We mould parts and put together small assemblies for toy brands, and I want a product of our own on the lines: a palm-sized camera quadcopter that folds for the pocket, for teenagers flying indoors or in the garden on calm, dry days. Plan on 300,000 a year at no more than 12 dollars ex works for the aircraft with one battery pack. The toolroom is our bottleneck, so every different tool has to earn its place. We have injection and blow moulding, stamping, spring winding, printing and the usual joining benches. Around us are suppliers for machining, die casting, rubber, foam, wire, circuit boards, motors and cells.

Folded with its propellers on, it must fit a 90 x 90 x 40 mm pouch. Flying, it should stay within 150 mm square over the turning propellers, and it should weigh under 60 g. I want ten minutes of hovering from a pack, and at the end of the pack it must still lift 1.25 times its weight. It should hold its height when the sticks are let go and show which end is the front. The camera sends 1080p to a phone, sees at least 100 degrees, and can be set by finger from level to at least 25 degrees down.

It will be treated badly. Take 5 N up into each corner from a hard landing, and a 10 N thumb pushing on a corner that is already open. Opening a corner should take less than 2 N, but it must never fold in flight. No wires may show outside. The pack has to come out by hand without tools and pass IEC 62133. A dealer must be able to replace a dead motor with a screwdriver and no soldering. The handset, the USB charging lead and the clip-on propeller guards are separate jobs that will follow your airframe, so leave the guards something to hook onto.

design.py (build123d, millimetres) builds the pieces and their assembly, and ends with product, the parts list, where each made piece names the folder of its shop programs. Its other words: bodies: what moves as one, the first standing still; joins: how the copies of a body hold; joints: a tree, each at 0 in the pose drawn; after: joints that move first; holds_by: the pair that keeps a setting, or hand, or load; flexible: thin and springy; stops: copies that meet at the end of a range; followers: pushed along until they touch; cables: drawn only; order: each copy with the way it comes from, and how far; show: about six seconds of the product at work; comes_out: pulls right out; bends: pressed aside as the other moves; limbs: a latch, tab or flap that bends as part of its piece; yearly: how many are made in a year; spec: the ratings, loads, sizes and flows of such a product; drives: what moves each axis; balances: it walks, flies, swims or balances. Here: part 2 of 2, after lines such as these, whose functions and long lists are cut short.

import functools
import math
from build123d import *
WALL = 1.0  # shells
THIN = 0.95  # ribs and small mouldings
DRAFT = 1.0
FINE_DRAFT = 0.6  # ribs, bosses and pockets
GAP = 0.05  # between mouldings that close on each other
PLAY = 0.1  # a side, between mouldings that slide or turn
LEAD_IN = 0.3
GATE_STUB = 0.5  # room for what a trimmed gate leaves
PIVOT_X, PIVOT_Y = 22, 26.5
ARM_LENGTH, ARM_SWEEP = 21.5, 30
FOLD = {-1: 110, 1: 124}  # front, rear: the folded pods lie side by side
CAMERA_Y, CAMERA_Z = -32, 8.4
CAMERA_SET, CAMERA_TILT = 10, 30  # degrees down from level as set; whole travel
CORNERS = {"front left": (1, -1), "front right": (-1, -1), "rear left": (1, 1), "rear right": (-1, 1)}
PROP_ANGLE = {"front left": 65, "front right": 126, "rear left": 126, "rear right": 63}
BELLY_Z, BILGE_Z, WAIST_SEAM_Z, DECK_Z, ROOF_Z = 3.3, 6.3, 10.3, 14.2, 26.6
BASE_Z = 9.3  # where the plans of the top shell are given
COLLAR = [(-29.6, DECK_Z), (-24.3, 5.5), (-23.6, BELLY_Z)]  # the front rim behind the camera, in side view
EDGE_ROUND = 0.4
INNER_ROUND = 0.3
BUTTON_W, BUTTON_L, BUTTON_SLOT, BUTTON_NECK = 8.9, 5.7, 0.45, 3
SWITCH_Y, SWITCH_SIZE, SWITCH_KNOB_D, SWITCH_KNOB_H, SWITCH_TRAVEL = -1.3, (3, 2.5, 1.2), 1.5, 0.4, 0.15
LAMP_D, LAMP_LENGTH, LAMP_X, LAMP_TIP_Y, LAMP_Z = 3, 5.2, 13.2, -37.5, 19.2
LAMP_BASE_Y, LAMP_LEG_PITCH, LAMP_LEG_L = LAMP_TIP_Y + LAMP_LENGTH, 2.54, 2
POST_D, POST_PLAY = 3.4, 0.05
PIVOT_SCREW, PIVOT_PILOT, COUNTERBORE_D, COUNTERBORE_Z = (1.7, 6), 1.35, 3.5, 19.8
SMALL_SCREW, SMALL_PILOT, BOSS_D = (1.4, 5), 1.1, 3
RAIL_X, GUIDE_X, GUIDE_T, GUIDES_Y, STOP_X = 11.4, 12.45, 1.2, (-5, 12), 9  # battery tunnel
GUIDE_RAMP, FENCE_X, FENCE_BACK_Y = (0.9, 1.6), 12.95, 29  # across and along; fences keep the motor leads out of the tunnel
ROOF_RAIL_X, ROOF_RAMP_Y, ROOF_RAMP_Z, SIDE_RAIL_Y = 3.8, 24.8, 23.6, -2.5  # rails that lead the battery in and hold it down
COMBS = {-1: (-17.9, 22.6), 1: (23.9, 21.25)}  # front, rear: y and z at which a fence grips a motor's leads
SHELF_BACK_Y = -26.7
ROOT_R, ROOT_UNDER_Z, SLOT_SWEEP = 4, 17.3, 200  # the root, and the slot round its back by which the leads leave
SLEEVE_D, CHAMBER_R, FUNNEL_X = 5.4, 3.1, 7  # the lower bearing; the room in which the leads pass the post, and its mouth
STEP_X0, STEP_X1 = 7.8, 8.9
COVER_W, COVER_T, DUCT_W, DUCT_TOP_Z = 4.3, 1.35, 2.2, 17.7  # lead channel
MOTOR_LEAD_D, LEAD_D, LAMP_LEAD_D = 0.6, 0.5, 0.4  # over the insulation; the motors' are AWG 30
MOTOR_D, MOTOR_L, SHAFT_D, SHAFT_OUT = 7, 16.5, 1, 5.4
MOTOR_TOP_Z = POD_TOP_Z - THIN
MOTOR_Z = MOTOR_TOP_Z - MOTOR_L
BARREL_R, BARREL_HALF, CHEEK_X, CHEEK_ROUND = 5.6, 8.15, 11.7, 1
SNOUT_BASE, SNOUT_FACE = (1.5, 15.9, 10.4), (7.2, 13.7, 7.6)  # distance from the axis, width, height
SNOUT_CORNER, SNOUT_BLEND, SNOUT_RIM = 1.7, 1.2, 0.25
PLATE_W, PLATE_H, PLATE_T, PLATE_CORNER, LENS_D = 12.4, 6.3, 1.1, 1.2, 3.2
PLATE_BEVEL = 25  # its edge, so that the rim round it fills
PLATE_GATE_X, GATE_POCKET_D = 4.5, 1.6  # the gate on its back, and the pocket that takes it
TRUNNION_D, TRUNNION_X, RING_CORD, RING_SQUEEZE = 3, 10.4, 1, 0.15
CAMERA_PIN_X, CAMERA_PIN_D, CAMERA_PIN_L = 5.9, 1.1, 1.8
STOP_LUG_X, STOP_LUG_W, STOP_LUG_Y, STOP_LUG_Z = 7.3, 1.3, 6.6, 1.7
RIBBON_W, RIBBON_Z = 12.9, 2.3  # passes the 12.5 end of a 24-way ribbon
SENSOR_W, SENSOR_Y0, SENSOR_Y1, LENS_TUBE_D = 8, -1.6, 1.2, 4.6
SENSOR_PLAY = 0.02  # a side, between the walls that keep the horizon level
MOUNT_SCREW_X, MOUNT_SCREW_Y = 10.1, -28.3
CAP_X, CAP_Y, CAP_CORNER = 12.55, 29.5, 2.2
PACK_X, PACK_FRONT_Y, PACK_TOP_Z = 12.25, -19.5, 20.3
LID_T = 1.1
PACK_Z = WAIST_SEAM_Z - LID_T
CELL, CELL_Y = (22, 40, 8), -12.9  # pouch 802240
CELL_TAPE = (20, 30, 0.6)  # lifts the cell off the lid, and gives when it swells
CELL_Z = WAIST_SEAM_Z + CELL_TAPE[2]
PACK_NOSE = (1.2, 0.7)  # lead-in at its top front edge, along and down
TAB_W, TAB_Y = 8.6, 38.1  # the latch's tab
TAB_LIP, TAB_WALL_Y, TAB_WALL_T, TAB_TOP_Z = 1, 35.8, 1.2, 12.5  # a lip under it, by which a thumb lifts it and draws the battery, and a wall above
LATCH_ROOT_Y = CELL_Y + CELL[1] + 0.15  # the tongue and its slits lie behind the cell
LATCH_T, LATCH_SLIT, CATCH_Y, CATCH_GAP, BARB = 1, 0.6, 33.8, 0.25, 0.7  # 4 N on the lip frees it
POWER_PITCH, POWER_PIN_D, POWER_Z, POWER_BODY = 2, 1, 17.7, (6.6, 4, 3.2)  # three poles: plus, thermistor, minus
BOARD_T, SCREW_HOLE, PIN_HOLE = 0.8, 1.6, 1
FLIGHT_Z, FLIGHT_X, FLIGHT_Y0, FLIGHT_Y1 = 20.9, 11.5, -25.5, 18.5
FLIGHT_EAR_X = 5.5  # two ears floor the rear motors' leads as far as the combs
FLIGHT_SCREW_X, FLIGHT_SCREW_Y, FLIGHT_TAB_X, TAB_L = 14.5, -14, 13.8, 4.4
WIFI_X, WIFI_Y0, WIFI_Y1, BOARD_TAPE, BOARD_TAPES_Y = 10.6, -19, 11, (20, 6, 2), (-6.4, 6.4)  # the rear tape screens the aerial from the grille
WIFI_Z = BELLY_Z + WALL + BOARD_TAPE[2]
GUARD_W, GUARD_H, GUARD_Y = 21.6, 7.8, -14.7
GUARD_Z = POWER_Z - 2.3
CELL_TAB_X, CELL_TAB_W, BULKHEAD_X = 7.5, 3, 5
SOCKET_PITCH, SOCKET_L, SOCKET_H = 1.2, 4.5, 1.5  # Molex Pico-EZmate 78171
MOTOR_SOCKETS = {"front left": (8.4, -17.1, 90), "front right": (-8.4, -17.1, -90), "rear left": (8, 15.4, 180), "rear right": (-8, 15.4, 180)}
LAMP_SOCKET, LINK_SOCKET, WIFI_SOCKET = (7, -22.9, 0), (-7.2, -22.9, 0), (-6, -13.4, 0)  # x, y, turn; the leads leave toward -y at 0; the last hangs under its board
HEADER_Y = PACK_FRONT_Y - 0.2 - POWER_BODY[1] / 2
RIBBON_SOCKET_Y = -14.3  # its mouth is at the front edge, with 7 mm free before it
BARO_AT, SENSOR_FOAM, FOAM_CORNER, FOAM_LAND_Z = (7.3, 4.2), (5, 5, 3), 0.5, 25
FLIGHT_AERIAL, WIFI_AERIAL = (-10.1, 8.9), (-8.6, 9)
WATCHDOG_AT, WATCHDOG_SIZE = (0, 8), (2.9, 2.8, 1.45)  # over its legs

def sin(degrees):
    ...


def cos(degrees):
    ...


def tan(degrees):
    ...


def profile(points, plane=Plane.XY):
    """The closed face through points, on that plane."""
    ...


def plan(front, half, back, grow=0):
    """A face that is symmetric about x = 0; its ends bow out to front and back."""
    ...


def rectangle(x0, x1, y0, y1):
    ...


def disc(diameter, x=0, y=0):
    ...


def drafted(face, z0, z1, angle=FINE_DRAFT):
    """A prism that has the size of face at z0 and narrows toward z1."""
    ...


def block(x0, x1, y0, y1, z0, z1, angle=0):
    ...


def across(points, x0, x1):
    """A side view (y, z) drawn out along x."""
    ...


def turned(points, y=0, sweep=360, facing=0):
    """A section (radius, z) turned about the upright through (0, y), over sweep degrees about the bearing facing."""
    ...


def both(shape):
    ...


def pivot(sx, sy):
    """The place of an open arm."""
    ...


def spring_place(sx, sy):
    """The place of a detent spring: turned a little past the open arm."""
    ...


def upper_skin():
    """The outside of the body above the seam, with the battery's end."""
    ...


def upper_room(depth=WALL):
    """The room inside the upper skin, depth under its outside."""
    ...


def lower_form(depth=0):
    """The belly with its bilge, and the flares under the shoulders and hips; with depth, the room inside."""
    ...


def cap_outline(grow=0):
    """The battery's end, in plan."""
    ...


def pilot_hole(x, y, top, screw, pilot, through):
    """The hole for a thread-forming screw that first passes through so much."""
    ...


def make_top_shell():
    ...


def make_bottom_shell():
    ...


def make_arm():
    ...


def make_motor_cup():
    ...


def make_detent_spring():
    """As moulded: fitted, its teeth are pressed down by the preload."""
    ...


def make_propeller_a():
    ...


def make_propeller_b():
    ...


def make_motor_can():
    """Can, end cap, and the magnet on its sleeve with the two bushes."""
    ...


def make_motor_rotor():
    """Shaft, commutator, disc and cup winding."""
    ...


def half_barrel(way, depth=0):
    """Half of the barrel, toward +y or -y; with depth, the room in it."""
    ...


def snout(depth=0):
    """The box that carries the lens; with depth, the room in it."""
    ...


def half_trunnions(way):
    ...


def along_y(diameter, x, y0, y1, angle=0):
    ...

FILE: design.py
@functools.cache
def make_camera_front():
    with BuildPart() as front:
        add(half_barrel(-1))
        add(snout())
        fillet(front.edges(Select.NEW), SNOUT_BLEND)
        fillet(front.edges().group_by(Axis.Y)[0], SNOUT_RIM)
        add(half_trunnions(-1))
        add([half_barrel(-1, THIN), snout(THIN)], mode=Mode.SUBTRACT)
        with BuildSketch(Plane.XZ.offset(SNOUT_FACE[0])):
            RectangleRounded(PLATE_W + 2 * GAP, PLATE_H + 2 * GAP, PLATE_CORNER + GAP)
        extrude(amount=-PLATE_T, taper=PLATE_BEVEL, mode=Mode.SUBTRACT)
        add(along_y(LENS_TUBE_D + 2 * GAP, 0, -SNOUT_FACE[0], 0), mode=Mode.SUBTRACT)
        # Sockets for the pins of the back
        add(both(along_y(BOSS_D + 0.2, CAMERA_PIN_X, -SNOUT_FACE[0] + PLATE_T + THIN / 2, 0, FINE_DRAFT) & (snout(THIN / 2) + half_barrel(-1, THIN / 2))))
        # Two walls that take the sensor's square body between them
        x, lean = SENSOR_W / 2 + SENSOR_PLAY, tan(FINE_DRAFT)
        section = [(x - (SENSOR_Y0 + SNOUT_FACE[0]) * lean, -SNOUT_FACE[0]), (x - (SENSOR_Y0 + LEAD_IN) * lean, -LEAD_IN), (x + LEAD_IN, 0), (x + LEAD_IN + THIN, 0), (x + LEAD_IN + THIN + SNOUT_FACE[0] * lean, -SNOUT_FACE[0])]
        add(both(drafted(profile(section), -BARREL_R, BARREL_R, 0) & (snout(THIN / 2) + half_barrel(-1, THIN / 2))))
        add(both(along_y(CAMERA_PIN_D + GAP, CAMERA_PIN_X, -CAMERA_PIN_L - 1, 1)), mode=Mode.SUBTRACT)
        # The faceplate goes in either way round, so its gate has a pocket at each end
        add(both(along_y(GATE_POCKET_D, PLATE_GATE_X, -SNOUT_FACE[0], -SNOUT_FACE[0] + PLATE_T + GATE_STUB, DRAFT)), mode=Mode.SUBTRACT)
    return front.part


def stop_lug_top():
    """The height of the lug that meets the shelf at the end of the tilt."""
    return (DECK_Z - CAMERA_Z - STOP_LUG_Y * sin(CAMERA_TILT)) / cos(CAMERA_TILT)


@functools.cache
def make_camera_back():
    with BuildPart() as fittings:  # pin bosses, and a post behind the sensor
        add(both(along_y(BOSS_D + 0.2, CAMERA_PIN_X, BARREL_R, 0, FINE_DRAFT)))
        add(along_y(2, 0, BARREL_R, SENSOR_Y1, DRAFT))
        add(half_barrel(1, THIN / 2), mode=Mode.INTERSECT)
        for pin in both(along_y(CAMERA_PIN_D, CAMERA_PIN_X, 0.1, -CAMERA_PIN_L)):
            add(pin.chamfer(0.2, None, [pin.edges().sort_by(Axis.Y)[0]]))
    with BuildPart() as back:
        add([half_barrel(1), half_trunnions(1)])
        add(both(block(STOP_LUG_X - STOP_LUG_W / 2, STOP_LUG_X + STOP_LUG_W / 2, BARREL_R - 1.5, STOP_LUG_Y, STOP_LUG_Z, stop_lug_top())))
        add(half_barrel(1, THIN), mode=Mode.SUBTRACT)
        add(fittings.part)
        add(block(-RIBBON_W / 2, RIBBON_W / 2, 2, STOP_LUG_Y, RIBBON_Z - 0.5, RIBBON_Z + 0.5), mode=Mode.SUBTRACT)
    return back.part


@functools.cache
def make_faceplate():
    with BuildPart() as plate:
        with BuildSketch(Plane.XY.offset(PLATE_T)):
            RectangleRounded(PLATE_W, PLATE_H, PLATE_CORNER)
        extrude(amount=-PLATE_T, taper=PLATE_BEVEL)
        with Locations((0, 0, PLATE_T)):
            CounterSinkHole(LENS_D / 2 + GAP, LENS_D / 2 + 0.5, counter_sink_angle=120)  # clears the 120 degree view
    return plate.part


def make_camera_module():
    plate_back = -SNOUT_FACE[0] + PLATE_T
    with BuildPart() as module:
        add(block(-SENSOR_W / 2, SENSOR_W / 2, SENSOR_Y0, SENSOR_Y1, -SENSOR_W / 2, SENSOR_W / 2))
        add(along_y(LENS_TUBE_D, 0, plate_back, SENSOR_Y0))
    return module.part


def make_camera_lens():
    with BuildPart() as lens:
        add(turned([(0, 0), (LENS_D / 2, 0), (LENS_D / 2, 0.55), ((LENS_D / 4, 0.85), (0, 0.95))]))
    return lens.part


def make_friction_ring():
    with BuildPart() as ring:
        Torus((TRUNNION_D + RING_CORD) / 2, RING_CORD / 2)
    return ring.part


def between_cheeks(z):
    return block(-BARREL_HALF - 0.25, BARREL_HALF + 0.25, -25, 25, 7, z, FINE_DRAFT)


@functools.cache
def make_camera_mount():
    """About the tilt axis: two cheeks with the trunnions' seats, and the floor and wall that tie them."""
    inner, back_y, deck = BARREL_HALF + 0.15, COLLAR[2][0] - CAMERA_Y - GAP, DECK_Z - CAMERA_Z
    rim_x, corner = CHEEK_X - 0.15, CHEEK_ROUND * (1 - sin(45))
    side = [(inner - 0.5, 0), (CHEEK_X - GAP, 0), (rim_x, BARREL_R - CHEEK_ROUND), ((rim_x - corner, BARREL_R - corner), (rim_x - CHEEK_ROUND, BARREL_R)), (inner - 0.5, BARREL_R)]
    with BuildPart() as cheek:
        section = profile(side, Plane.XZ)
        revolve(section, Axis.X, 180)
        extrude([section, section.mirror(Plane.XY)], back_y, dir=(0, 1, 0))
        add(drafted(disc(BOSS_D - 0.2, MOUNT_SCREW_X, MOUNT_SCREW_Y - CAMERA_Y), BARREL_R - 1.5, deck))
        add(across([(back_y - 0.25, -7), (back_y - 0.15, 0), (back_y - 0.3, STOP_LUG_Z), (SHELF_BACK_Y - CAMERA_Y + 0.2, deck), (10, deck), (10, -7)], 0, 15), mode=Mode.SUBTRACT)
        for width, x in ((TRUNNION_D + 2 * PLAY, TRUNNION_X + PLAY), (TRUNNION_D + 2 * (RING_CORD - RING_SQUEEZE), inner + RING_CORD + PLAY)):
            r, lean = width / 2, 7 * tan(FINE_DRAFT)
            add(across([(-r - lean, 7), (-r, 0), ((0, -r), (r, 0)), (r + lean, 7)], 0, x), mode=Mode.SUBTRACT)
        add(pilot_hole(MOUNT_SCREW_X, MOUNT_SCREW_Y - CAMERA_Y, deck, SMALL_SCREW, SMALL_PILOT, THIN), mode=Mode.SUBTRACT)
    clear = BARREL_R + 2 * PLAY
    with BuildPart() as mount:
        add(both(cheek.part))
        add(between_cheeks(-7), mode=Mode.SUBTRACT)
        lip_z = -BARREL_R + 0.5
        lip_y = math.sqrt(clear**2 - lip_z**2)
        add(across([(lip_y, -BARREL_R), (lip_y, lip_z), ((clear * cos(30), -clear * sin(30)), (clear, 0)), (clear + 0.03, STOP_LUG_Z), (clear + WALL + 0.03, STOP_LUG_Z), (clear + WALL + 0.15, -BARREL_R + WALL), (back_y - 0.3, -BARREL_R + WALL), (back_y - 0.3, -BARREL_R)], -inner - 0.3, inner + 0.3))
    return mount.part


# ---------------------------------------------------------------- battery


def pack_outline(grow=0):
    return plan(PACK_FRONT_Y, [(PACK_X - 0.6, PACK_FRONT_Y), (PACK_X, PACK_FRONT_Y + 1.2), (PACK_X, CAP_Y + 3.5)], CAP_Y + 3.5, grow)


def pack_box(depth=0):
    """The box round the cell; with depth, the room in it."""
    with BuildPart() as box:
        add(drafted(pack_outline(-depth), BASE_Z, PACK_TOP_Z - depth))
        fillet(box.edges().group_by(Axis.Z)[-1], INNER_ROUND if depth else EDGE_ROUND)
    return box.part


@functools.cache
def pack_room(depth=THIN):
    with BuildPart() as room:
        add(drafted(cap_outline(-depth), BASE_Z, 30))
        add(upper_room(depth), mode=Mode.INTERSECT)
        add(pack_box(depth))
    return room.part


@functools.cache
def make_battery_case():
    with BuildPart() as case:
        add(upper_skin())
        add(drafted(cap_outline(), BASE_Z, 30), mode=Mode.INTERSECT)
        add(pack_box())
        add(pack_room(), mode=Mode.SUBTRACT)
        # A slot for the protection board, ribs that take the connector's push and pull, and a bulkhead at each end of the cell
        front_y, back_y, top_z, rib_x = GUARD_Y - BOARD_T - GAP, GUARD_Y + GAP, PACK_TOP_Z - 0.4, POWER_BODY[0] / 2 + 0.3
        for y0 in (front_y - LID_T, back_y):
            add(both(block(GUARD_W / 2 - 0.8, PACK_X - 0.4, y0, y0 + LID_T, top_z, GUARD_Z - 1, FINE_DRAFT)))
        for y0, y1 in ((PACK_FRONT_Y + 0.5, front_y), (back_y, back_y + WALL)):
            add(both(block(rib_x, rib_x + LID_T, y0, y1, top_z, POWER_Z - 1, FINE_DRAFT)))
        add(block(-BULKHEAD_X, BULKHEAD_X, GUARD_Y + 0.5, CELL_Y - 0.15, top_z, GUARD_Z - 1, FINE_DRAFT))
        add(block(-PACK_X + 0.4, PACK_X - 0.4, LATCH_ROOT_Y - 0.1, LATCH_ROOT_Y + WALL, top_z, BASE_Z, FINE_DRAFT))
        nose = across([(PACK_FRONT_Y, PACK_TOP_Z - PACK_NOSE[1]), (PACK_FRONT_Y + PACK_NOSE[0], PACK_TOP_Z), (PACK_FRONT_Y, PACK_TOP_Z)], -CAP_X, CAP_X)
        add([nose, socket_notch(), under_pack_seam()], mode=Mode.SUBTRACT)
    return case.part


def socket_notch():
    return block(-POWER_BODY[0] / 2 - 0.15, POWER_BODY[0] / 2 + 0.15, PACK_FRONT_Y - 1, PACK_FRONT_Y + 2, BASE_Z, POWER_Z + POWER_BODY[2] / 2 + GAP, FINE_DRAFT)


def under_pack_seam():
    """The lid's side of the battery's seam, which steps up to deck level at the tail."""
    return across([(-60, -20), (-60, WAIST_SEAM_Z), (CAP_Y - 0.2, WAIST_SEAM_Z), (CAP_Y, DECK_Z), (70, DECK_Z), (70, -20)], -50, 50)


def lid_tray(depth=0):
    """The lid's raised end, which carries the belly's shape on; with depth, the room in it."""
    side = [(x - 1.2 * depth, y) for x, y in ((PACK_X, CAP_Y - 3), (PACK_X, CAP_Y), (CAP_X, CAP_Y + CAP_CORNER), (CAP_X, 45))]  # its shoulders lead it into the mouth
    with BuildPart() as tray:
        add(drafted(plan(CAP_Y - 3, side, 45), DECK_Z + depth / 2, PACK_Z + depth))
        add(lower_form(depth), mode=Mode.INTERSECT)
    return tray.part


def latch_gap():
    return block(-TAB_W / 2 - LATCH_SLIT, TAB_W / 2 + LATCH_SLIT, LATCH_ROOT_Y, 45, DECK_Z + 1, PACK_Z - 1, FINE_DRAFT)


@functools.cache
def make_battery_lid():
    with BuildPart() as lid:
        add(lid_tray())
        add(Pos(0, GAP) * under_pack_seam(), mode=Mode.INTERSECT)
        add(lid_tray(LID_T), mode=Mode.SUBTRACT)
        add(drafted(pack_outline() & rectangle(-20, 20, -30, CAP_Y - 2), PACK_Z, WAIST_SEAM_Z, 0))
        add(across([(PACK_FRONT_Y, PACK_Z + 0.4), (PACK_FRONT_Y + 0.7, PACK_Z), (PACK_FRONT_Y, PACK_Z)], -CAP_X, CAP_X), mode=Mode.SUBTRACT)
        # The latch: a tongue with a barb, a lip for the thumb and a wall that fills the tail
        add(latch_gap(), mode=Mode.SUBTRACT)
        top_z, lip_y, lip_z = PACK_Z + LATCH_T, TAB_Y - LID_T, PACK_Z - TAB_LIP
        add(across([(LATCH_ROOT_Y - 1, PACK_Z), (lip_y, PACK_Z), (lip_y + GAP, lip_z), (TAB_Y - 0.3, lip_z), (TAB_Y, lip_z + 0.3), (TAB_Y, top_z), (TAB_WALL_Y + TAB_WALL_T, top_z),
                    (TAB_WALL_Y + TAB_WALL_T - GAP, TAB_TOP_Z), (TAB_WALL_Y + GAP, TAB_TOP_Z), (TAB_WALL_Y, top_z), (LATCH_ROOT_Y - 1, top_z)], -TAB_W / 2, TAB_W / 2))
        barb_y = CATCH_Y - CATCH_GAP
        add(across([(barb_y, PACK_Z), (barb_y, PACK_Z - BARB), (barb_y - 0.4, PACK_Z - BARB), (barb_y - 2.3, PACK_Z)], -TAB_W / 2 + 1, TAB_W / 2 - 1))
        # The wall under the socket, and lips that locate the case
        add(block(-POWER_BODY[0] / 2, POWER_BODY[0] / 2, PACK_FRONT_Y + GAP, PACK_FRONT_Y + WALL + 0.1, WAIST_SEAM_Z, POWER_Z - POWER_BODY[2] / 2 - GAP, FINE_DRAFT))
        lip_x = PACK_X - THIN - GAP
        add(both(block(lip_x - 1.2, lip_x, LATCH_ROOT_Y + WALL + GAP, CAP_Y + WALL, WAIST_SEAM_Z, WAIST_SEAM_Z + 1.2, DRAFT)))
        add(both(block(POWER_BODY[0] / 2 + 1.5, lip_x - 0.4, PACK_FRONT_Y + THIN + GAP, PACK_FRONT_Y + THIN + WALL + GAP, WAIST_SEAM_Z, WAIST_SEAM_Z + 1.2, DRAFT)))
    return lid.part


def make_cell():
    with BuildPart() as cell:
        Box(*CELL, align=(Align.CENTER, Align.MIN, Align.MIN))
        fillet(cell.edges().filter_by(Axis.Y), 1.5)
        tab_z = GUARD_Z - CELL_Z
        add(both(block(CELL_TAB_X - CELL_TAB_W / 2, CELL_TAB_X + CELL_TAB_W / 2, GUARD_Y - CELL_Y, 0.1, tab_z - 1, tab_z + 1)))
    return cell.part


def make_battery_socket():
    """On the protection board; one corner is cut off as its key."""
    w, length, h = POWER_BODY
    with BuildPart() as socket:
        Box(w, h, length, align=(Align.CENTER, Align.CENTER, Align.MIN))
        chamfer(socket.edges().filter_by(Axis.Z).sort_by(Axis((0, 0, 0), (1, -1, 0)))[-1], 0.6)
        with Locations((0, 0, length)), GridLocations(POWER_PITCH, 0, 3, 1):
            CounterSinkHole(POWER_PIN_D / 2, POWER_PIN_D / 2 + LEAD_IN, length - 0.4)
        with GridLocations(POWER_PITCH, 0, 3, 1):
            Cylinder(0.4, BOARD_T + 0.4, align=(Align.CENTER, Align.CENTER, Align.MAX))
    return socket.part


def make_battery_header():
    """Hangs under the flight board; its three pins point to the tail."""
    w, length, h = POWER_BODY
    pin_z = POWER_Z - FLIGHT_Z
    with BuildPart() as header:
        add(block(-w / 2, w / 2, -length / 2, length / 2, pin_z - h / 2, 0))
        add([Pos(0, 0, pin_z) * along_y(POWER_PIN_D, k * POWER_PITCH, 0, length / 2 + 3.4) for k in (-1, 0, 1)])
        chamfer(header.edges().group_by(Axis.Y)[-1], 0.25)
        with GridLocations(POWER_PITCH, 0, 3, 1):
            Cylinder(0.4, BOARD_T + 0.8, align=(Align.CENTER, Align.CENTER, Align.MIN))
    return header.part


# ---------------------------------------------------------------- boards and small parts


def flight_board_outline():
    with BuildSketch() as outline:
        add(rectangle(-FLIGHT_X, FLIGHT_X, FLIGHT_Y0, ROOF_RAMP_Y))
        add(rectangle(-FLIGHT_EAR_X, FLIGHT_EAR_X, FLIGHT_Y1, ROOF_RAMP_Y), mode=Mode.SUBTRACT)
        with Locations((0, FLIGHT_SCREW_Y)):
            Rectangle(2 * FLIGHT_SCREW_X + TAB_L, TAB_L)
        with Locations((0, GUIDES_Y[1])):
            Rectangle(2 * FLIGHT_TAB_X, TAB_L)
        fillet(outline.vertices(), 1)
    return outline.sketch


def wifi_board_outline():
    with BuildSketch() as outline:
        add(rectangle(-WIFI_X, WIFI_X, WIFI_Y0, WIFI_Y1))
        fillet(outline.vertices(), 1)
    return outline.sketch


def protection_board_outline():
    with BuildSketch() as outline:
        RectangleRounded(GUARD_W, GUARD_H, 0.5)
    return outline.sketch


def make_flight_board():
    with BuildPart() as board:
        extrude(flight_board_outline(), BOARD_T, dir=(0, 0, 1))
        with Locations((0, FLIGHT_SCREW_Y, BOARD_T)), GridLocations(2 * FLIGHT_SCREW_X, 0, 2, 1):
            Hole(SCREW_HOLE / 2)
        with Locations((0, HEADER_Y, BOARD_T)), GridLocations(POWER_PITCH, 0, 3, 1):
            Hole(PIN_HOLE / 2)
    return board.part


def make_wifi_board():
    with BuildPart() as board:
        extrude(wifi_board_outline(), BOARD_T, dir=(0, 0, 1))
    return board.part


def make_protection_board():
    with BuildPart() as board:
        extrude(protection_board_outline(), BOARD_T, dir=(0, 0, 1))
        with Locations((0, POWER_Z - GUARD_Z, BOARD_T)), GridLocations(POWER_PITCH, 0, 3, 1):
            Hole(PIN_HOLE / 2)
    return board.part


def foam_pad(width, height, thickness):
    with BuildPart() as foam:
        with BuildSketch():
            RectangleRounded(width, height, FOAM_CORNER)
        extrude(amount=thickness)
    return foam.part


def make_sensor_foam():
    """Keeps light and draught off the barometer. It sticks to the top shell; its bare, open-celled face is dented 0.65 by the sensor, which breathes through it."""
    return foam_pad(*SENSOR_FOAM)


def make_cell_tape():
    return foam_pad(*CELL_TAPE)


def make_board_tape():
    return foam_pad(*BOARD_TAPE)


def plug_outline(poles, grow=0):
    """A plug in plan: its leads leave by the narrow end, toward -y, which keys it."""
    half = poles * SOCKET_PITCH / 2
    return plan(-SOCKET_L / 2 - 0.2, [(half, -SOCKET_L / 2 - 0.2), (half, -1), (half + 0.4, -1), (half + 0.4, SOCKET_L / 2 - 0.6)], SOCKET_L / 2 - 0.6, grow)


def make_socket(poles):
    with BuildPart() as socket:
        Box(poles * SOCKET_PITCH + 1.8, SOCKET_L, SOCKET_H, align=(Align.CENTER, Align.CENTER, Align.MIN))
        add(drafted(plug_outline(poles, -0.02), 0.3, SOCKET_H, 0), mode=Mode.SUBTRACT)
    return socket.part


def make_plug(poles):
    with BuildPart() as plug:
        add(drafted(plug_outline(poles), 0.3, SOCKET_H + GAP, 0))
    return plug.part


def make_switch_body():
    with BuildPart() as body:
        Box(*SWITCH_SIZE, align=(Align.CENTER, Align.CENTER, Align.MIN))
        with Locations((0, 0, SWITCH_SIZE[2])):
            Hole(SWITCH_KNOB_D / 2 + 0.03, 0.6 + SWITCH_TRAVEL)
    return body.part


def make_switch_knob():
    with BuildPart() as knob:
        add(drafted(disc(SWITCH_KNOB_D), SWITCH_SIZE[2] - 0.6, SWITCH_SIZE[2] + SWITCH_KNOB_H, 0))
    return knob.part


def make_watchdog():
    with BuildPart() as chip:
        Box(*WATCHDOG_SIZE, align=(Align.CENTER, Align.CENTER, Align.MIN))
    return chip.part


def make_lamp():
    r = LAMP_D / 2
    with BuildPart() as lamp:
        add(turned([(0, 0), (r, 0), (r, LAMP_LENGTH - r), ((r * cos(45), LAMP_LENGTH - r + r * sin(45)), (0, LAMP_LENGTH))]))
        with GridLocations(LAMP_LEG_PITCH, 0, 2, 1):
            Box(0.4, 0.4, LAMP_LEG_L, align=(Align.CENTER, Align.CENTER, Align.MAX))
    return lamp.part


def make_screw(d, length):
    head_r, head_h = 0.95 * d, 0.83 * d
    with BuildPart() as screw:
        add(turned([(0, -length), (0.15, -length), (d / 2, 0.8 * d - length), (d / 2, 0), (head_r, 0), (head_r, 0.55 * head_h), ((0.87 * head_r, 0.83 * head_h), (0.68 * head_r, head_h)), (0, head_h)]))
        with BuildSketch(Plane.XY.offset(head_h)):
            Rectangle(1.1 * d, 0.26 * d)
            Rectangle(0.26 * d, 1.1 * d)
        extrude(amount=-0.55 * head_h, mode=Mode.SUBTRACT)
    return screw.part


# ---------------------------------------------------------------- places

CLOCKWISE = ("front right", "rear left")
ANTICLOCKWISE = ("front left", "rear right")
CAMERA = Location((0, CAMERA_Y, CAMERA_Z), (CAMERA_SET, 0, 0))
FACING_FRONT = Rot(90, 0, 0)
FLIGHT_TOP_Z, WIFI_TOP_Z = FLIGHT_Z + BOARD_T, WIFI_Z + BOARD_T


def rotor_place(corner, z=0):
    spot = (pivot(*CORNERS[corner]) * Pos(ARM_LENGTH, 0)).position
    return Location((spot.X, spot.Y, z), (0, 0, PROP_ANGLE[corner]))


def socket_place(spot):
    """On top of the flight board."""
    return Location((spot[0], spot[1], FLIGHT_TOP_Z), (0, 0, spot[2]))


WIFI_LINK = Location((*WIFI_SOCKET[:2], WIFI_Z), (0, 180, WIFI_SOCKET[2]))


if __name__ == "__main__":
    arm, cup, can, rotor = make_arm(), make_motor_cup(), make_motor_can(), make_motor_rotor()
    pivot_screw, small_screw, board_tape = make_screw(*PIVOT_SCREW), make_screw(*SMALL_SCREW), make_board_tape()
    lamp, ring = make_lamp(), make_friction_ring()
    motor_socket, motor_plug, link_socket, link_plug = make_socket(2), make_plug(2), make_socket(5), make_plug(5)
    links = [socket_place(LINK_SOCKET), WIFI_LINK]

    small_screws = [(FLIGHT_SCREW_X, FLIGHT_SCREW_Y, FLIGHT_TOP_Z), (MOUNT_SCREW_X, MOUNT_SCREW_Y, DECK_Z + THIN)]
    behind_plate = CAMERA * Pos(0, -SNOUT_FACE[0] + PLATE_T, 0) * FACING_FRONT
    assembly = Compound(children=[
        Location() * make_bottom_shell(),  # Bottom shell-1
        Location() * make_top_shell(),  # Top shell-1
        *[pivot(*corner) * arm for corner in CORNERS.values()],  # Arm
        *[pivot(*corner) * cup for corner in CORNERS.values()],  # Motor cup
        *[spring_place(*corner) * make_detent_spring() for corner in CORNERS.values()],  # Detent spring
        *[Location((sx * PIVOT_X, sy * PIVOT_Y, COUNTERBORE_Z)) * pivot_screw for sx, sy in CORNERS.values()],  # Pivot screw
        *[rotor_place(corner, MOTOR_Z) * can for corner in CLOCKWISE],  # Motor A
        *[rotor_place(corner, MOTOR_Z) * rotor for corner in CLOCKWISE],  # Motor A rotor
        *[rotor_place(corner, MOTOR_Z) * can for corner in ANTICLOCKWISE],  # Motor B
        *[rotor_place(corner, MOTOR_Z) * rotor for corner in ANTICLOCKWISE],  # Motor B rotor
        *[rotor_place(corner) * make_propeller_a() for corner in CLOCKWISE],  # Propeller A
        *[rotor_place(corner) * make_propeller_b() for corner in ANTICLOCKWISE],  # Propeller B
        Location((0, CAMERA_Y, CAMERA_Z)) * make_camera_mount(),  # Camera mount-1
        CAMERA * make_camera_front(),  # Camera front-1
        CAMERA * make_camera_back(),  # Camera back-1
        CAMERA * make_camera_module(),  # Camera module-1
        behind_plate * make_camera_lens(),  # Camera lens-1
        behind_plate * make_faceplate(),  # Faceplate-1
        *[CAMERA * Location((sx * (BARREL_HALF + 0.15 + RING_CORD / 2), 0, 0), (0, 90, 0)) * ring for sx in (1, -1)],  # Friction ring
        *[Location((sx * LAMP_X, LAMP_BASE_Y, LAMP_Z)) * FACING_FRONT * lamp for sx in (1, -1)],  # Headlight
        Location((0, 0, FLIGHT_Z)) * make_flight_board(),  # Flight board-1
        Location((0, HEADER_Y, FLIGHT_Z)) * make_battery_header(),  # Battery header-1
        Location((0, SWITCH_Y, FLIGHT_TOP_Z)) * make_switch_body(),  # Power switch-1
        Location((0, SWITCH_Y, FLIGHT_TOP_Z)) * make_switch_knob(),  # Power switch knob-1
        Location((*WATCHDOG_AT, FLIGHT_TOP_Z)) * make_watchdog(),  # Watchdog-1
        Location((*BARO_AT, FOAM_LAND_Z - SENSOR_FOAM[2])) * make_sensor_foam(),  # Sensor foam-1
        *[socket_place(spot) * motor_socket for spot in MOTOR_SOCKETS.values()],  # Motor socket
        *[socket_place(spot) * motor_plug for spot in MOTOR_SOCKETS.values()],  # Motor plug
        socket_place(LAMP_SOCKET) * make_socket(4),  # Lamp socket-1
        socket_place(LAMP_SOCKET) * make_plug(4),  # Lamp plug-1
        *[place * link_socket for place in links],  # Link socket
        *[place * link_plug for place in links],  # Link plug
        Location((0, 0, WIFI_Z)) * make_wifi_board(),  # Wi-Fi board-1
        *[Location((sx * x, y, z)) * small_screw for x, y, z in small_screws for sx in (1, -1)],  # Small screw
        *[Location((0, y, BELLY_Z + WALL)) * board_tape for y in BOARD_TAPES_Y],  # Board tape
        Location() * make_battery_case(),  # Battery case-1
        Location() * make_battery_lid(),  # Battery lid-1
        Location((0, CELL_Y, CELL_Z)) * make_cell(),  # Cell-1
        Location((0, CELL_Y + 1 + CELL_TAPE[1] / 2, WAIST_SEAM_Z)) * make_cell_tape(),  # Cell tape-1
        Location((0, GUARD_Y, GUARD_Z)) * FACING_FRONT * make_protection_board(),  # Protection board-1
        Location((0, GUARD_Y - BOARD_T, POWER_Z)) * FACING_FRONT * make_battery_socket(),  # Battery socket-1
    ])

# ---------------------------------------------------------------- product

GREY, DARK = "#c4c5c7 plastic", "#3a3a3c plastic"
RED, BLUE, BLACK, WHITE, YELLOW = "red plastic", "blue plastic", "black plastic", "white plastic", "yellow plastic"
NUMBER = {corner: k + 1 for k, corner in enumerate(CORNERS)}
ROTOR = {corner: f"{kind}-{k + 1}" for kind, corners in (("A", CLOCKWISE), ("B", ANTICLOCKWISE)) for k, corner in enumerate(corners)}
MOTOR = {corner: (f"Motor {ROTOR[corner]}", f"Motor {ROTOR[corner].replace('-', ' rotor-')}") for corner in CORNERS}
CAMERA_COPIES = ["Camera front-1", "Camera back-1", "Camera module-1", "Camera lens-1", "Faceplate-1", "Friction ring-1", "Friction ring-2"]
BATTERY_COPIES = ["Battery case-1", "Battery lid-1", "Cell-1", "Cell tape-1", "Protection board-1", "Battery socket-1"]
UP, DOWN, FRONT, BACK = [0, 0, 1], [0, 0, -1], [0, -1, 0], [0, 1, 0]
LENS_WAY, LENS_BACK = [0, -cos(CAMERA_SET), -sin(CAMERA_SET)], [0, cos(CAMERA_SET), sin(CAMERA_SET)]
LATCH_LIFT, BUTTON_PUSH = 6.5, 5.3  # degrees of bending
TONGUE_X, TONGUE_Y = BUTTON_W / 2 - BUTTON_SLOT + GAP, BUTTON_L / 2 - BUTTON_SLOT + GAP
BATTERY_TRAVEL, STOW_ANGLE = 58, 30


def spot(place, *point):
    return [round(v, 3) for v in (place * Pos(*point)).position]


def lead(finish, points, d=LEAD_D):
    """A wire through (body, point) pairs; each direction is taken from the neighbouring points."""
    places = [Vector(*p) for _, p in points]
    ways = [(b - a).normalized() for a, b in zip([places[0], *places], [*places[1:], places[-1]])]
    return {"d": d, "finish": finish, "through": [[body, [round(v, 2) for v in p], [round(v, 3) for v in way]] for (body, p), way in zip(points, ways)]}


def bent(corners, d):
    """The points of a wire of diameter d that runs from corner to corner, with bends of 2.5 diameters' radius."""
    points = [corners[0]]
    for (_, before), (body, corner), (_, after) in zip(corners, corners[1:], corners[2:]):
        corner = Vector(*corner)
        a, b = (Vector(*before) - corner).normalized(), (Vector(*after) - corner).normalized()
        half, r = a.get_angle(b) / 2, 2.5 * d
        centre = corner + (a + b).normalized() * r / sin(half)
        ends = [corner + way * r / tan(half) for way in (a, b)]
        arc = [ends[0], centre + (corner - centre).normalized() * r, ends[1]]
        points += [(body, tuple(p)) for p in (arc if half < 75 else arc[1:2])]
    points.append(corners[-1])
    return [p for p, q in zip(points, [*points[1:], None]) if q is None or math.dist(p[1], q[1]) > d / 2]


def from_plug(place, pole, poles, out):
    """The end of a lead in its plug, and a point so far before it."""
    x = (pole - (poles - 1) / 2) * SOCKET_PITCH
    return [("body", spot(place, x, -SOCKET_L / 2 - 0.2 - more, 0.9)) for more in (0, out)]


def motor_lead(corner, pole, finish):
    """From the end cap up the pod, along the arm, past the post on the ear's closed side, through a loop behind the fence and its comb to the plug, whose pole 0 is plus.
    The fold draws 6 mm out of the loop, which has 8 to give."""
    (sx, sy), d = CORNERS[corner], MOTOR_LEAD_D
    out = sx * sy * (1 - 2 * pole) * (d / 2 + 0.01)  # from the middle of the pair, away from the post
    rise_x, duct_z, slot_z, loop_r = ARM_LENGTH - (MOTOR_D + d) / 2 - 0.01, DUCT_TOP_Z - 0.4, ROOT_UNDER_Z - 0.5, POST_D / 2 + d + 0.08 + out
    in_arm = [(rise_x + 6 * d, out, MOTOR_Z), (rise_x + 6 * d, out, MOTOR_Z - 3 * d), (rise_x, out, MOTOR_Z - 3 * d), (rise_x, out, duct_z), (STEP_X1 + 4, out, duct_z), (STEP_X1 + 1, out, slot_z),
              (FUNNEL_X, out, slot_z), (0.6, loop_r + 0.03, slot_z)]
    corners = [(f"{corner} arm", spot(pivot(sx, sy), x, sx * sy * y, z)) for x, y, z in in_arm]
    corners.append(("body", spot(pivot(sx, sy), -ROOT_R, sx * sy * (loop_r + 0.2), slot_z)))
    (comb_y, comb_z), (plug, before_plug) = COMBS[sy], from_plug(socket_place(MOTOR_SOCKETS[corner]), pole, 2, 0.6 if sy < 0 else 2)
    if sy < 0:
        x, y = FENCE_X + 2.7 + out, -PIVOT_Y + 1.6 - out
        in_body = [(FLIGHT_X - 0.1, y, slot_z - 0.4), (FLIGHT_X - 0.1, y + 0.3, FLIGHT_Z - 0.8), (x, y + 0.5, FLIGHT_Z), (x, comb_y + out, comb_z), (FENCE_X - 0.3, comb_y + out, comb_z)]
    else:
        x, y, plug_x = FENCE_X + 2.5 - out, comb_y - out, abs(plug[1][0])
        in_body = [(x, PIVOT_Y - 1 + out, slot_z), (x, y + out - 6 * d, slot_z - 0.8), (x, y + out - 6 * d, comb_z), (x, y, comb_z), (FENCE_X, y, comb_z), (FLIGHT_X, y, FLIGHT_TOP_Z + 0.5), (plug_x, y, FLIGHT_TOP_Z + 0.5)]
    corners += [("body", (sx * x, y, z)) for x, y, z in in_body]
    return lead(finish, bent([*corners, before_plug, plug], d), d)


def link_lead(pole, finish):
    """Round the flight board's edge, down between the ribbon and the battery's stop, and in under the Wi-Fi board."""
    start, end = from_plug(socket_place(LINK_SOCKET), pole, 5, 3 * LEAD_D + 0.4), from_plug(WIFI_LINK, 4 - pole, 5, 0.9)
    (x0, y0, _), z1 = start[1][1], end[1][1][2]
    x, y = -STOP_X + 0.35 + pole * LEAD_D, PACK_FRONT_Y - 3
    way = [(x0, y0, FLIGHT_Z - 1.6), (x, y, DECK_Z), (x, y, z1), (x, y + 2.2, z1)]
    return lead(finish, bent([*start, *(("body", p) for p in way), *end[::-1]], LEAD_D))


def lamp_lead(sx, leg, finish):
    """It loops through the nose, long enough for the top shell to lie before the craft while the plug is pressed in."""
    x, back_y, step = sx * LAMP_X + (leg - 0.5) * LAMP_LEG_PITCH, LAMP_BASE_Y + LAMP_LEG_L, (leg - 0.5) * 0.6
    start = from_plug(socket_place(LAMP_SOCKET), 1 + sx + leg, 4, 6 + (sx + leg) * 0.6)
    y, z, turn_y, low_z = start[1][1][1], LAMP_Z + 2.6, back_y + 2.6 - sx * step, LAMP_Z - 2.1
    if sx > 0:
        way = [(-6 - step, y, z), (-6 - step, y, low_z), (8 + step, y, low_z), (8 + step, turn_y, LAMP_Z - 1), (x, turn_y, LAMP_Z)]
    else:
        far_y = y - 4 + 2 * step
        way = [(-9 + step, y, z + 1), (-9 + step, far_y, z + 0.6), (2 - step, far_y, z), (2 - step, far_y, LAMP_Z), (-8 + step, far_y, LAMP_Z), (-8 + step, turn_y, low_z), (x, turn_y, low_z), (x, turn_y, LAMP_Z)]
    return lead(finish, bent([*start, *(("body", p) for p in way), ("body", (x, back_y, LAMP_Z))], LAMP_LEAD_D), LAMP_LEAD_D)


# Electrics, all
# VBAT, 3.7 V, 3.7 A in a hover and 7.8 A peak: cell > protection board > 9 A socket and header > flight board.
# The protection board's DW01A opens two MOSFETs on a short, or an empty or overfull cell. Its thermistor has the connector's middle pole:
# the controller warns at 55 C and lands at 65 C. The pack is charged through the same socket by the set's USB charging lead, which holds the charger.
# +3V0, 40 mA: regulator on the flight board for the controller, inertial sensor, barometer and radio.
# +3V3, 350 mA, with 2.8 V and 1.5 V for the image sensor: on the Wi-Fi board, behind a 3.9 V boost stage that takes up to 550 mA of VBAT through the link.
# Motors, 1.2 A in a hover and 1.8 A peak each: one 5 A low-side MOSFET and a 22 mOhm shunt each, a 2 A plug, two leads through the arm; red and white are plus.
# The controller reads each shunt in every pulse and trims the duty to hold 1.8 A (unchecked, a stall draws 3.8 A, or 4.3 on a full cell); a rotor that stays blocked for 0.2 s stops all four.
# The rear shunts read a sixth high, by the drop in the ground plane, and the program allows for it.
# The watchdog, on +3V0 and always enabled, pulls the controller's reset when the program hasn't answered for 0.1 s. The pins then float, the gates' pull-downs
# switch all four motors off, and the program starts anew with them off. It answers only from its main loop, after reading the shunts; asleep, it wakes 20 times a second to answer.
# Headlights, 2 x 10 mA (18 on a full cell): a MOSFET and two resistors, four leads on one plug.
# Link: VBAT, enable, two serial lines and ground. The camera has a 24-way ribbon to the Wi-Fi board, whose slack lies ahead of the battery.
# The last two cables are quarter-wave aerials, whose ends are open.
# The button wakes and stops the controller; it, or the handset's stop, drops all gates, which pull-downs hold off.
RIBBON_IN_Z = WIFI_TOP_Z + 0.5
cables = [
    *[motor_lead(corner, pole, finish) for corner in CORNERS for pole, finish in enumerate((RED, BLUE) if corner in CLOCKWISE else (WHITE, BLACK))],
    *[link_lead(pole, finish) for pole, finish in enumerate((RED, BLUE, YELLOW, WHITE, BLACK))],
    *[lamp_lead(sx, leg, finish) for sx in (1, -1) for leg, finish in enumerate((RED, BLACK))],
    lead("#c8791e plastic", [*(("camera", spot(CAMERA, 0, y, RIBBON_Z)) for y in (SENSOR_Y1, 3, 5.8)),
                             *(("body", (0, y, z)) for y, z in ((-25, 12.2), (-23.6, 11.2), (-23.5, 9), (-22.3, RIBBON_IN_Z), (PACK_FRONT_Y - 1, RIBBON_IN_Z), (RIBBON_SOCKET_Y - 3, RIBBON_IN_Z), (RIBBON_SOCKET_Y, WIFI_TOP_Z + 0.3)))], 0.2),
    lead(WHITE, [("body", (*FLIGHT_AERIAL, FLIGHT_TOP_Z)), ("body", (*FLIGHT_AERIAL, FLIGHT_TOP_Z + 0.4)), *(("body", p) for p in ((-9.2, 6.5, 24.1), (-8.2, 2, 24.5), (-8, -10, 24.5), (-8, -20, 24.1)))], 0.6),
    lead(BLACK, [("body", (*WIFI_AERIAL, WIFI_TOP_Z)), ("body", (WIFI_AERIAL[0], WIFI_AERIAL[1] + 1, WIFI_TOP_Z + 0.6)), *(("body", p) for p in ((-8.6, 14, 7.4), (-8, 24, 6.2), (-2, 28.5, 5.8), (4, 28.5, 5.8)))], 0.6),
]


def moulded(folder, material="ABS", finish=GREY):
    return {"folder": folder, "material": material, "finish": finish}


def bought(name, finish, material, grams):
    return {"bought": name, "finish": finish, "material": material, "grams": grams}


def motor(sense):
    return f"coreless DC motor 716, 3.7 V 1.8 A, 0.8 ohm, 52000 rpm free, 1 mm shaft, {sense}"


def arm_steps(corner):
    n, (can, rotor) = NUMBER[corner], MOTOR[corner]
    return {"group": f"{corner} arm", "steps": [{"put": [f"Arm-{n}"]}, {"put": [can, rotor], "from": DOWN, "travel": 25}, {"put": [f"Motor cup-{n}"], "from": DOWN, "travel": 15}]}


def stowed(share):
    """The arms folded by that share of their travel, with the propellers kept parallel so that they pass each other."""
    pose = {}
    for corner, (sx, sy) in CORNERS.items():
        turn = 90 - sx * STOW_ANGLE - PROP_ANGLE[corner] + sx * sy * share * FOLD[sy]
        pose |= {f"{corner} fold": share * FOLD[sy], f"{corner} rotor": -turn if corner in CLOCKWISE else turn}
    return pose


def copies(name, count, first=1):
    return [f"{name}-{k}" for k in range(first, first + count)]


CAMERA_NAME, SWITCH_NAME = "camera module 2 MP 1080p, 120 degree lens, 24-way ribbon", "tactile switch 3 x 2.5, 12 V 50 mA"
product = {
    "name": "Folding mini camera quadcopter",
    "yearly": 300000,
    "pieces": {
        "Bottom shell": moulded("bottom_shell"),
        "Top shell": moulded("top_shell"),
        "Arm": moulded("arm"),
        "Motor cup": moulded("motor_cup"),
        "Detent spring": moulded("detent_spring", "acetal (POM)") | {"flexible": True},
        "Propeller A": moulded("propeller_a", "PP", DARK),
        "Propeller B": moulded("propeller_b", "PP", DARK),
        "Camera mount": moulded("camera_mount"),
        "Camera front": moulded("camera_front"),
        "Camera back": moulded("camera_back"),
        "Faceplate": moulded("faceplate", "PC", "#0c0c0e plastic"),
        "Battery case": moulded("battery_case"),
        "Battery lid": moulded("battery_lid"),
        "Flight board": {"folder": "flight_board", "material": "FR4", "finish": "green plastic"},
        "Wi-Fi board": {"folder": "wifi_board", "material": "FR4", "finish": "green plastic"},
        "Protection board": {"folder": "protection_board", "material": "FR4", "finish": "green plastic"},
        "Sensor foam": {"folder": "sensor_foam", "material": "foam", "finish": "black rubber"},
        "Cell tape": {"folder": "cell_tape", "material": "foam", "finish": "black rubber"},
        "Board tape": {"folder": "board_tape", "material": "foam", "finish": "black rubber"},
        "Pivot screw": {"bought": "TAPPING 1.7x6", "finish": "blackened steel"},
        "Small screw": {"bought": "TAPPING 1.4x5"},
        "Friction ring": {"bought": "ORING 3x1"},
        "Motor A": bought(motor("clockwise"), "steel", "steel", 2.3),
        "Motor A rotor": bought(motor("clockwise"), "steel", "steel", 0.5),
        "Motor B": bought(motor("anticlockwise"), "steel", "steel", 2.3),
        "Motor B rotor": bought(motor("anticlockwise"), "steel", "steel", 0.5),
        "Camera module": bought(CAMERA_NAME, BLACK, "PC", 0.5),
        "Camera lens": bought(CAMERA_NAME, "#2c3a78 plastic", "glass", 0.02),
        "Headlight": bought("white LED 3 mm, flangeless, 3 V 20 mA", "clear", "acrylic", 0.06),
        "Power switch": bought(SWITCH_NAME, "steel", "PA6", 0.03),
        "Power switch knob": bought(SWITCH_NAME, BLACK, "PA6", 0.01),
        "Watchdog": bought("watchdog timer, 0.1 s, 3 V, open-drain output, SOT-23-5", BLACK, "PA6", 0.02),
        "Motor socket": bought("Pico-EZmate socket, 2 poles, 2 A", BLACK, "PA6", 0.03),
        "Motor plug": bought("Pico-EZmate plug, 2 poles, 2 A", WHITE, "PA6", 0.02),
        "Lamp socket": bought("Pico-EZmate socket, 4 poles, 2 A", BLACK, "PA6", 0.04),
        "Lamp plug": bought("Pico-EZmate plug, 4 poles, 2 A", WHITE, "PA6", 0.04),
        "Link socket": bought("Pico-EZmate socket, 5 poles, 2 A", BLACK, "PA6", 0.05),
        "Link plug": bought("Pico-EZmate plug, 5 poles, 2 A", WHITE, "PA6", 0.05),
        "Battery header": bought("battery connector header, 3 gold-plated pins 1 mm at 2.0, 9 A", BLACK, "PA6", 0.25),
        "Battery socket": bought("battery connector socket, 3 poles at 2.0, 9 A", BLACK, "PA6", 0.15),
        "Cell": bought("lithium polymer pouch cell 802240, 3.7 V 650 mAh 25C", "aluminium", "aluminium", 14),
    },
    "bodies": {
        "body": ["Bottom shell-1", "Top shell-1"],
        **{f"{corner} arm": [f"Arm-{n}", f"Motor cup-{n}", MOTOR[corner][0]] for corner, n in NUMBER.items()},
        **{f"{corner} rotor": [MOTOR[corner][1], f"Propeller {ROTOR[corner]}"] for corner in CORNERS},
        "camera": CAMERA_COPIES,
        "battery": BATTERY_COPIES,
        "switch knob": ["Power switch knob-1"],
    },
    "joins": [
        *[[MOTOR[corner][0], f"{seat}-{n}", "press"] for corner, n in NUMBER.items() for seat in ("Arm", "Motor cup")],
        *[[f"Motor cup-{n}", f"Arm-{n}", "glue"] for n in NUMBER.values()],  # solvent cement along the rebate, the root's wall and the pod's rim; a spare is a whole arm
        *[[MOTOR[corner][1], f"Propeller {ROTOR[corner]}", "press"] for corner in CORNERS],
        ["Camera back-1", "Camera front-1", "glue"],
        ["Camera module-1", "Camera front-1", "glue"],
        ["Camera lens-1", "Camera module-1", "glue"],
        ["Faceplate-1", "Camera front-1", "glue"],
        *[[lamp, "Top shell-1", "glue"] for lamp in copies("Headlight", 2)],
        *[[part, "Flight board-1", "solder"] for part in ("Battery header-1", "Power switch-1", "Watchdog-1", "Lamp socket-1", "Link socket-1", *copies("Motor socket", 4))],
        ["Link socket-2", "Wi-Fi board-1", "solder"],
        *[[plug, plug.replace("plug", "socket"), "press"] for plug in (*copies("Motor plug", 4), *copies("Link plug", 2), "Lamp plug-1")],  # they click in by small bumps
        ["Sensor foam-1", "Top shell-1", "glue"],
        ["Battery socket-1", "Protection board-1", "solder"],
        ["Cell-1", "Protection board-1", "solder"],
        *[["Cell tape-1", part, "glue"] for part in ("Cell-1", "Battery lid-1")],
        *[[tape, part, "glue"] for tape in copies("Board tape", 2) for part in ("Wi-Fi board-1", "Bottom shell-1")],
        ["Battery lid-1", "Battery case-1", "weld"],  # ultrasonic; the ridge that melts into the seam is left out
    ],
    "joints": [
        *[{"name": f"{corner} fold", "type": "hinge", "on": "body", "moves": f"{corner} arm", "at": [sx * PIVOT_X, sy * PIVOT_Y, ROOT_UNDER_Z], "axis": [0, 0, -sx * sy], "range": [0, FOLD[sy]],
           "holds_by": [f"Detent spring-{NUMBER[corner]}", f"Motor cup-{NUMBER[corner]}"]} for corner, (sx, sy) in CORNERS.items()],
        *[{"name": f"{corner} rotor", "type": "hinge", "on": f"{corner} arm", "moves": f"{corner} rotor", "at": spot(rotor_place(corner, MOTOR_TOP_Z), 0, 0, 0), "axis": DOWN if corner in CLOCKWISE else UP} for corner in CORNERS],
        {"name": "camera tilt", "type": "hinge", "on": "body", "moves": "camera", "at": [0, CAMERA_Y, CAMERA_Z], "axis": [1, 0, 0], "range": [-CAMERA_SET, CAMERA_TILT - CAMERA_SET], "holds_by": ["Friction ring-1", "Camera mount-1"]},
        {"name": "battery", "type": "slide", "on": "body", "moves": "battery", "at": [0, CAP_Y, WAIST_SEAM_Z], "axis": BACK, "range": [0, BATTERY_TRAVEL], "comes_out": True, "after": {"battery latch": LATCH_LIFT},
         "holds_by": ["Battery lid-1", "Bottom shell-1"]},
        {"name": "switch", "type": "slide", "on": "body", "moves": "switch knob", "at": [0, SWITCH_Y, FLIGHT_TOP_Z + SWITCH_SIZE[2]], "axis": DOWN, "range": [0, SWITCH_TRAVEL], "holds_by": ["Power switch knob-1", "Power switch-1"]},  # its dome pushes it back up
    ],
    "limbs": [
        {"name": "battery latch", "of": "Battery lid-1", "box": [[-TAB_W / 2 - 0.2, LATCH_ROOT_Y, PACK_Z - TAB_LIP - 0.2], [TAB_W / 2 + 0.2, TAB_Y + 1, TAB_TOP_Z + 0.2]], "at": [0, LATCH_ROOT_Y, PACK_Z + LATCH_T / 2], "axis": [1, 0, 0], "range": [0, LATCH_LIFT]},
        {"name": "button", "of": "Top shell-1", "box": [[-TONGUE_X, -TONGUE_Y, FLIGHT_TOP_Z], [TONGUE_X, TONGUE_Y, ROOF_Z + 1]], "at": [0, TONGUE_Y, ROOF_Z - WALL / 2], "axis": [1, 0, 0], "range": [0, BUTTON_PUSH]},
    ],
    "bends": [[f"Detent spring-{n}", f"Motor cup-{n}"] for n in NUMBER.values()],
    "followers": [{"joint": "switch", "between": ["Power switch knob-1", "button"], "toward": -1}],
    "stops": [
        *[{"joint": f"{corner} fold", "at": angle, "between": [f"Arm-{NUMBER[corner]}", "Top shell-1"]} for corner, (sx, sy) in CORNERS.items() for angle in (0, FOLD[sy])],
        {"joint": "camera tilt", "at": -CAMERA_SET, "between": ["Camera back-1", "Camera mount-1"]},
        {"joint": "camera tilt", "at": CAMERA_TILT - CAMERA_SET, "between": ["Camera back-1", "Bottom shell-1"]},
        {"joint": "battery", "at": 0, "between": ["Battery case-1", "Bottom shell-1"]},
    ],
    # 0.68 mN m an ampere. A hover takes 0.76 mN m at 17,700 rpm. With 70 mOhm in the pack and 115 in each motor's leads, switch and shunt,
    # full throttle lifts 1.5 times the weight at 3.7 V (21,800 rpm, 1.78 A) and 1.4 times at 3.5 V.
    "drives": [{"joint": f"{corner} rotor", "by": list(MOTOR[corner]), "rated": 0.0008, "peak": 0.0011, "speed": 21500 * 6, "brake": False} for corner in CORNERS],
    "balances": True,
    "cables": cables,
    "order": [
        {"put": ["Bottom shell-1"]},
        {"group": "camera", "steps": [
            {"put": ["Camera front-1"]},
            {"put": ["Camera module-1", "Camera lens-1"], "from": LENS_BACK, "travel": 12},
            {"put": ["Camera back-1"], "from": LENS_BACK, "travel": 8},
            {"put": ["Faceplate-1"], "from": LENS_WAY, "travel": 5},
            {"put": ["Friction ring-1"], "from": [1, 0, 0], "travel": 5},
            {"put": ["Friction ring-2"], "from": [-1, 0, 0], "travel": 5},
            {"put": ["Camera mount-1"], "from": DOWN, "travel": 15},
        ]},
        {"put": ["@camera"], "from": DOWN, "travel": 15},
        {"put": copies("Small screw", 2, 3), "from": UP, "travel": 15},
        {"group": "Wi-Fi", "steps": [{"put": ["Wi-Fi board-1"]}, {"put": ["Link socket-2"], "from": DOWN, "travel": 5}, {"put": ["Link plug-2"], "from": DOWN, "travel": 5}]},
        {"put": copies("Board tape", 2), "from": UP, "travel": 20},
        {"put": ["@Wi-Fi"], "from": UP, "travel": 20},
        {"put": copies("Detent spring", 4), "from": UP, "travel": 10},
        *[step for corner in CORNERS for step in (arm_steps(corner), {"put": [f"@{corner} arm"], "from": UP, "travel": 22})],
        {"group": "flight", "steps": [
            {"put": ["Flight board-1"]},
            {"put": [*copies("Motor socket", 4), "Lamp socket-1", "Link socket-1", "Watchdog-1"], "from": UP, "travel": 5},
            {"put": ["Power switch-1", "Power switch knob-1"], "from": UP, "travel": 5},
            {"put": ["Battery header-1"], "from": DOWN, "travel": 5},
        ]},
        {"put": ["@flight"], "from": UP, "travel": 12},
        {"put": copies("Small screw", 2), "from": UP, "travel": 8},
        {"put": [*copies("Motor plug", 4), "Link plug-1"], "from": UP, "travel": 5},
        {"group": "canopy", "steps": [
            {"put": ["Top shell-1"]},
            {"put": copies("Headlight", 2), "path": [[0, 6, 0], [0, 0, -12]]},  # pushed in flush with their seats
            {"put": ["Sensor foam-1"], "from": DOWN, "travel": 18},
        ]},
        {"put": ["Lamp plug-1"], "from": UP, "travel": 5},  # while the canopy lies on its back before the nose
        {"put": ["@canopy"], "from": UP, "travel": 20},
        {"put": copies("Pivot screw", 4), "from": UP, "travel": 12},
        {"put": [f"Propeller {ROTOR[corner]}" for corner in CORNERS], "from": UP, "travel": 8},
        {"group": "pack", "steps": [
            {"put": ["Protection board-1"]},
            {"put": ["Battery socket-1"], "from": FRONT, "travel": 5},
            {"put": ["Cell-1"], "from": BACK, "travel": 5},
            {"put": ["Cell tape-1"], "from": DOWN, "travel": 5},
            {"put": ["Battery case-1"], "from": UP, "travel": 15},
            {"put": ["Battery lid-1"], "from": DOWN, "travel": 10},
        ]},
        {"put": ["@pack"], "from": BACK, "travel": BATTERY_TRAVEL + 2},
    ],
    "show": [
        {"move": stowed(0), "seconds": 0.4},
        {"move": stowed(1), "seconds": 1},
        {"move": stowed(0), "seconds": 1},
        {"move": {"button": BUTTON_PUSH}, "seconds": 0.2},
        {"move": {"button": 0}, "light": True, "seconds": 0.2},
        {"move": {"camera tilt": CAMERA_TILT - CAMERA_SET}, "seconds": 0.6},
        {"move": {f"{corner} rotor": 3600 for corner in CORNERS}, "seconds": 3, "steady": True},
    ],
    "spec": {
        "grams": 52,
        "volts": 3.7,
        "watts": 13.5,
        "run_hours": 0.17,
        "loads": [  # a hard landing at 40 g, on each foot; a thumb that opens an arm against its stop
            *[{"on": f"Motor cup-{n}", "newtons": 5, "way": UP, "at": spot(rotor_place(corner), 0, 0, 0)} for corner, n in NUMBER.items()],
            {"joint": "front left fold", "newtons": 10},
        ],
    },
}
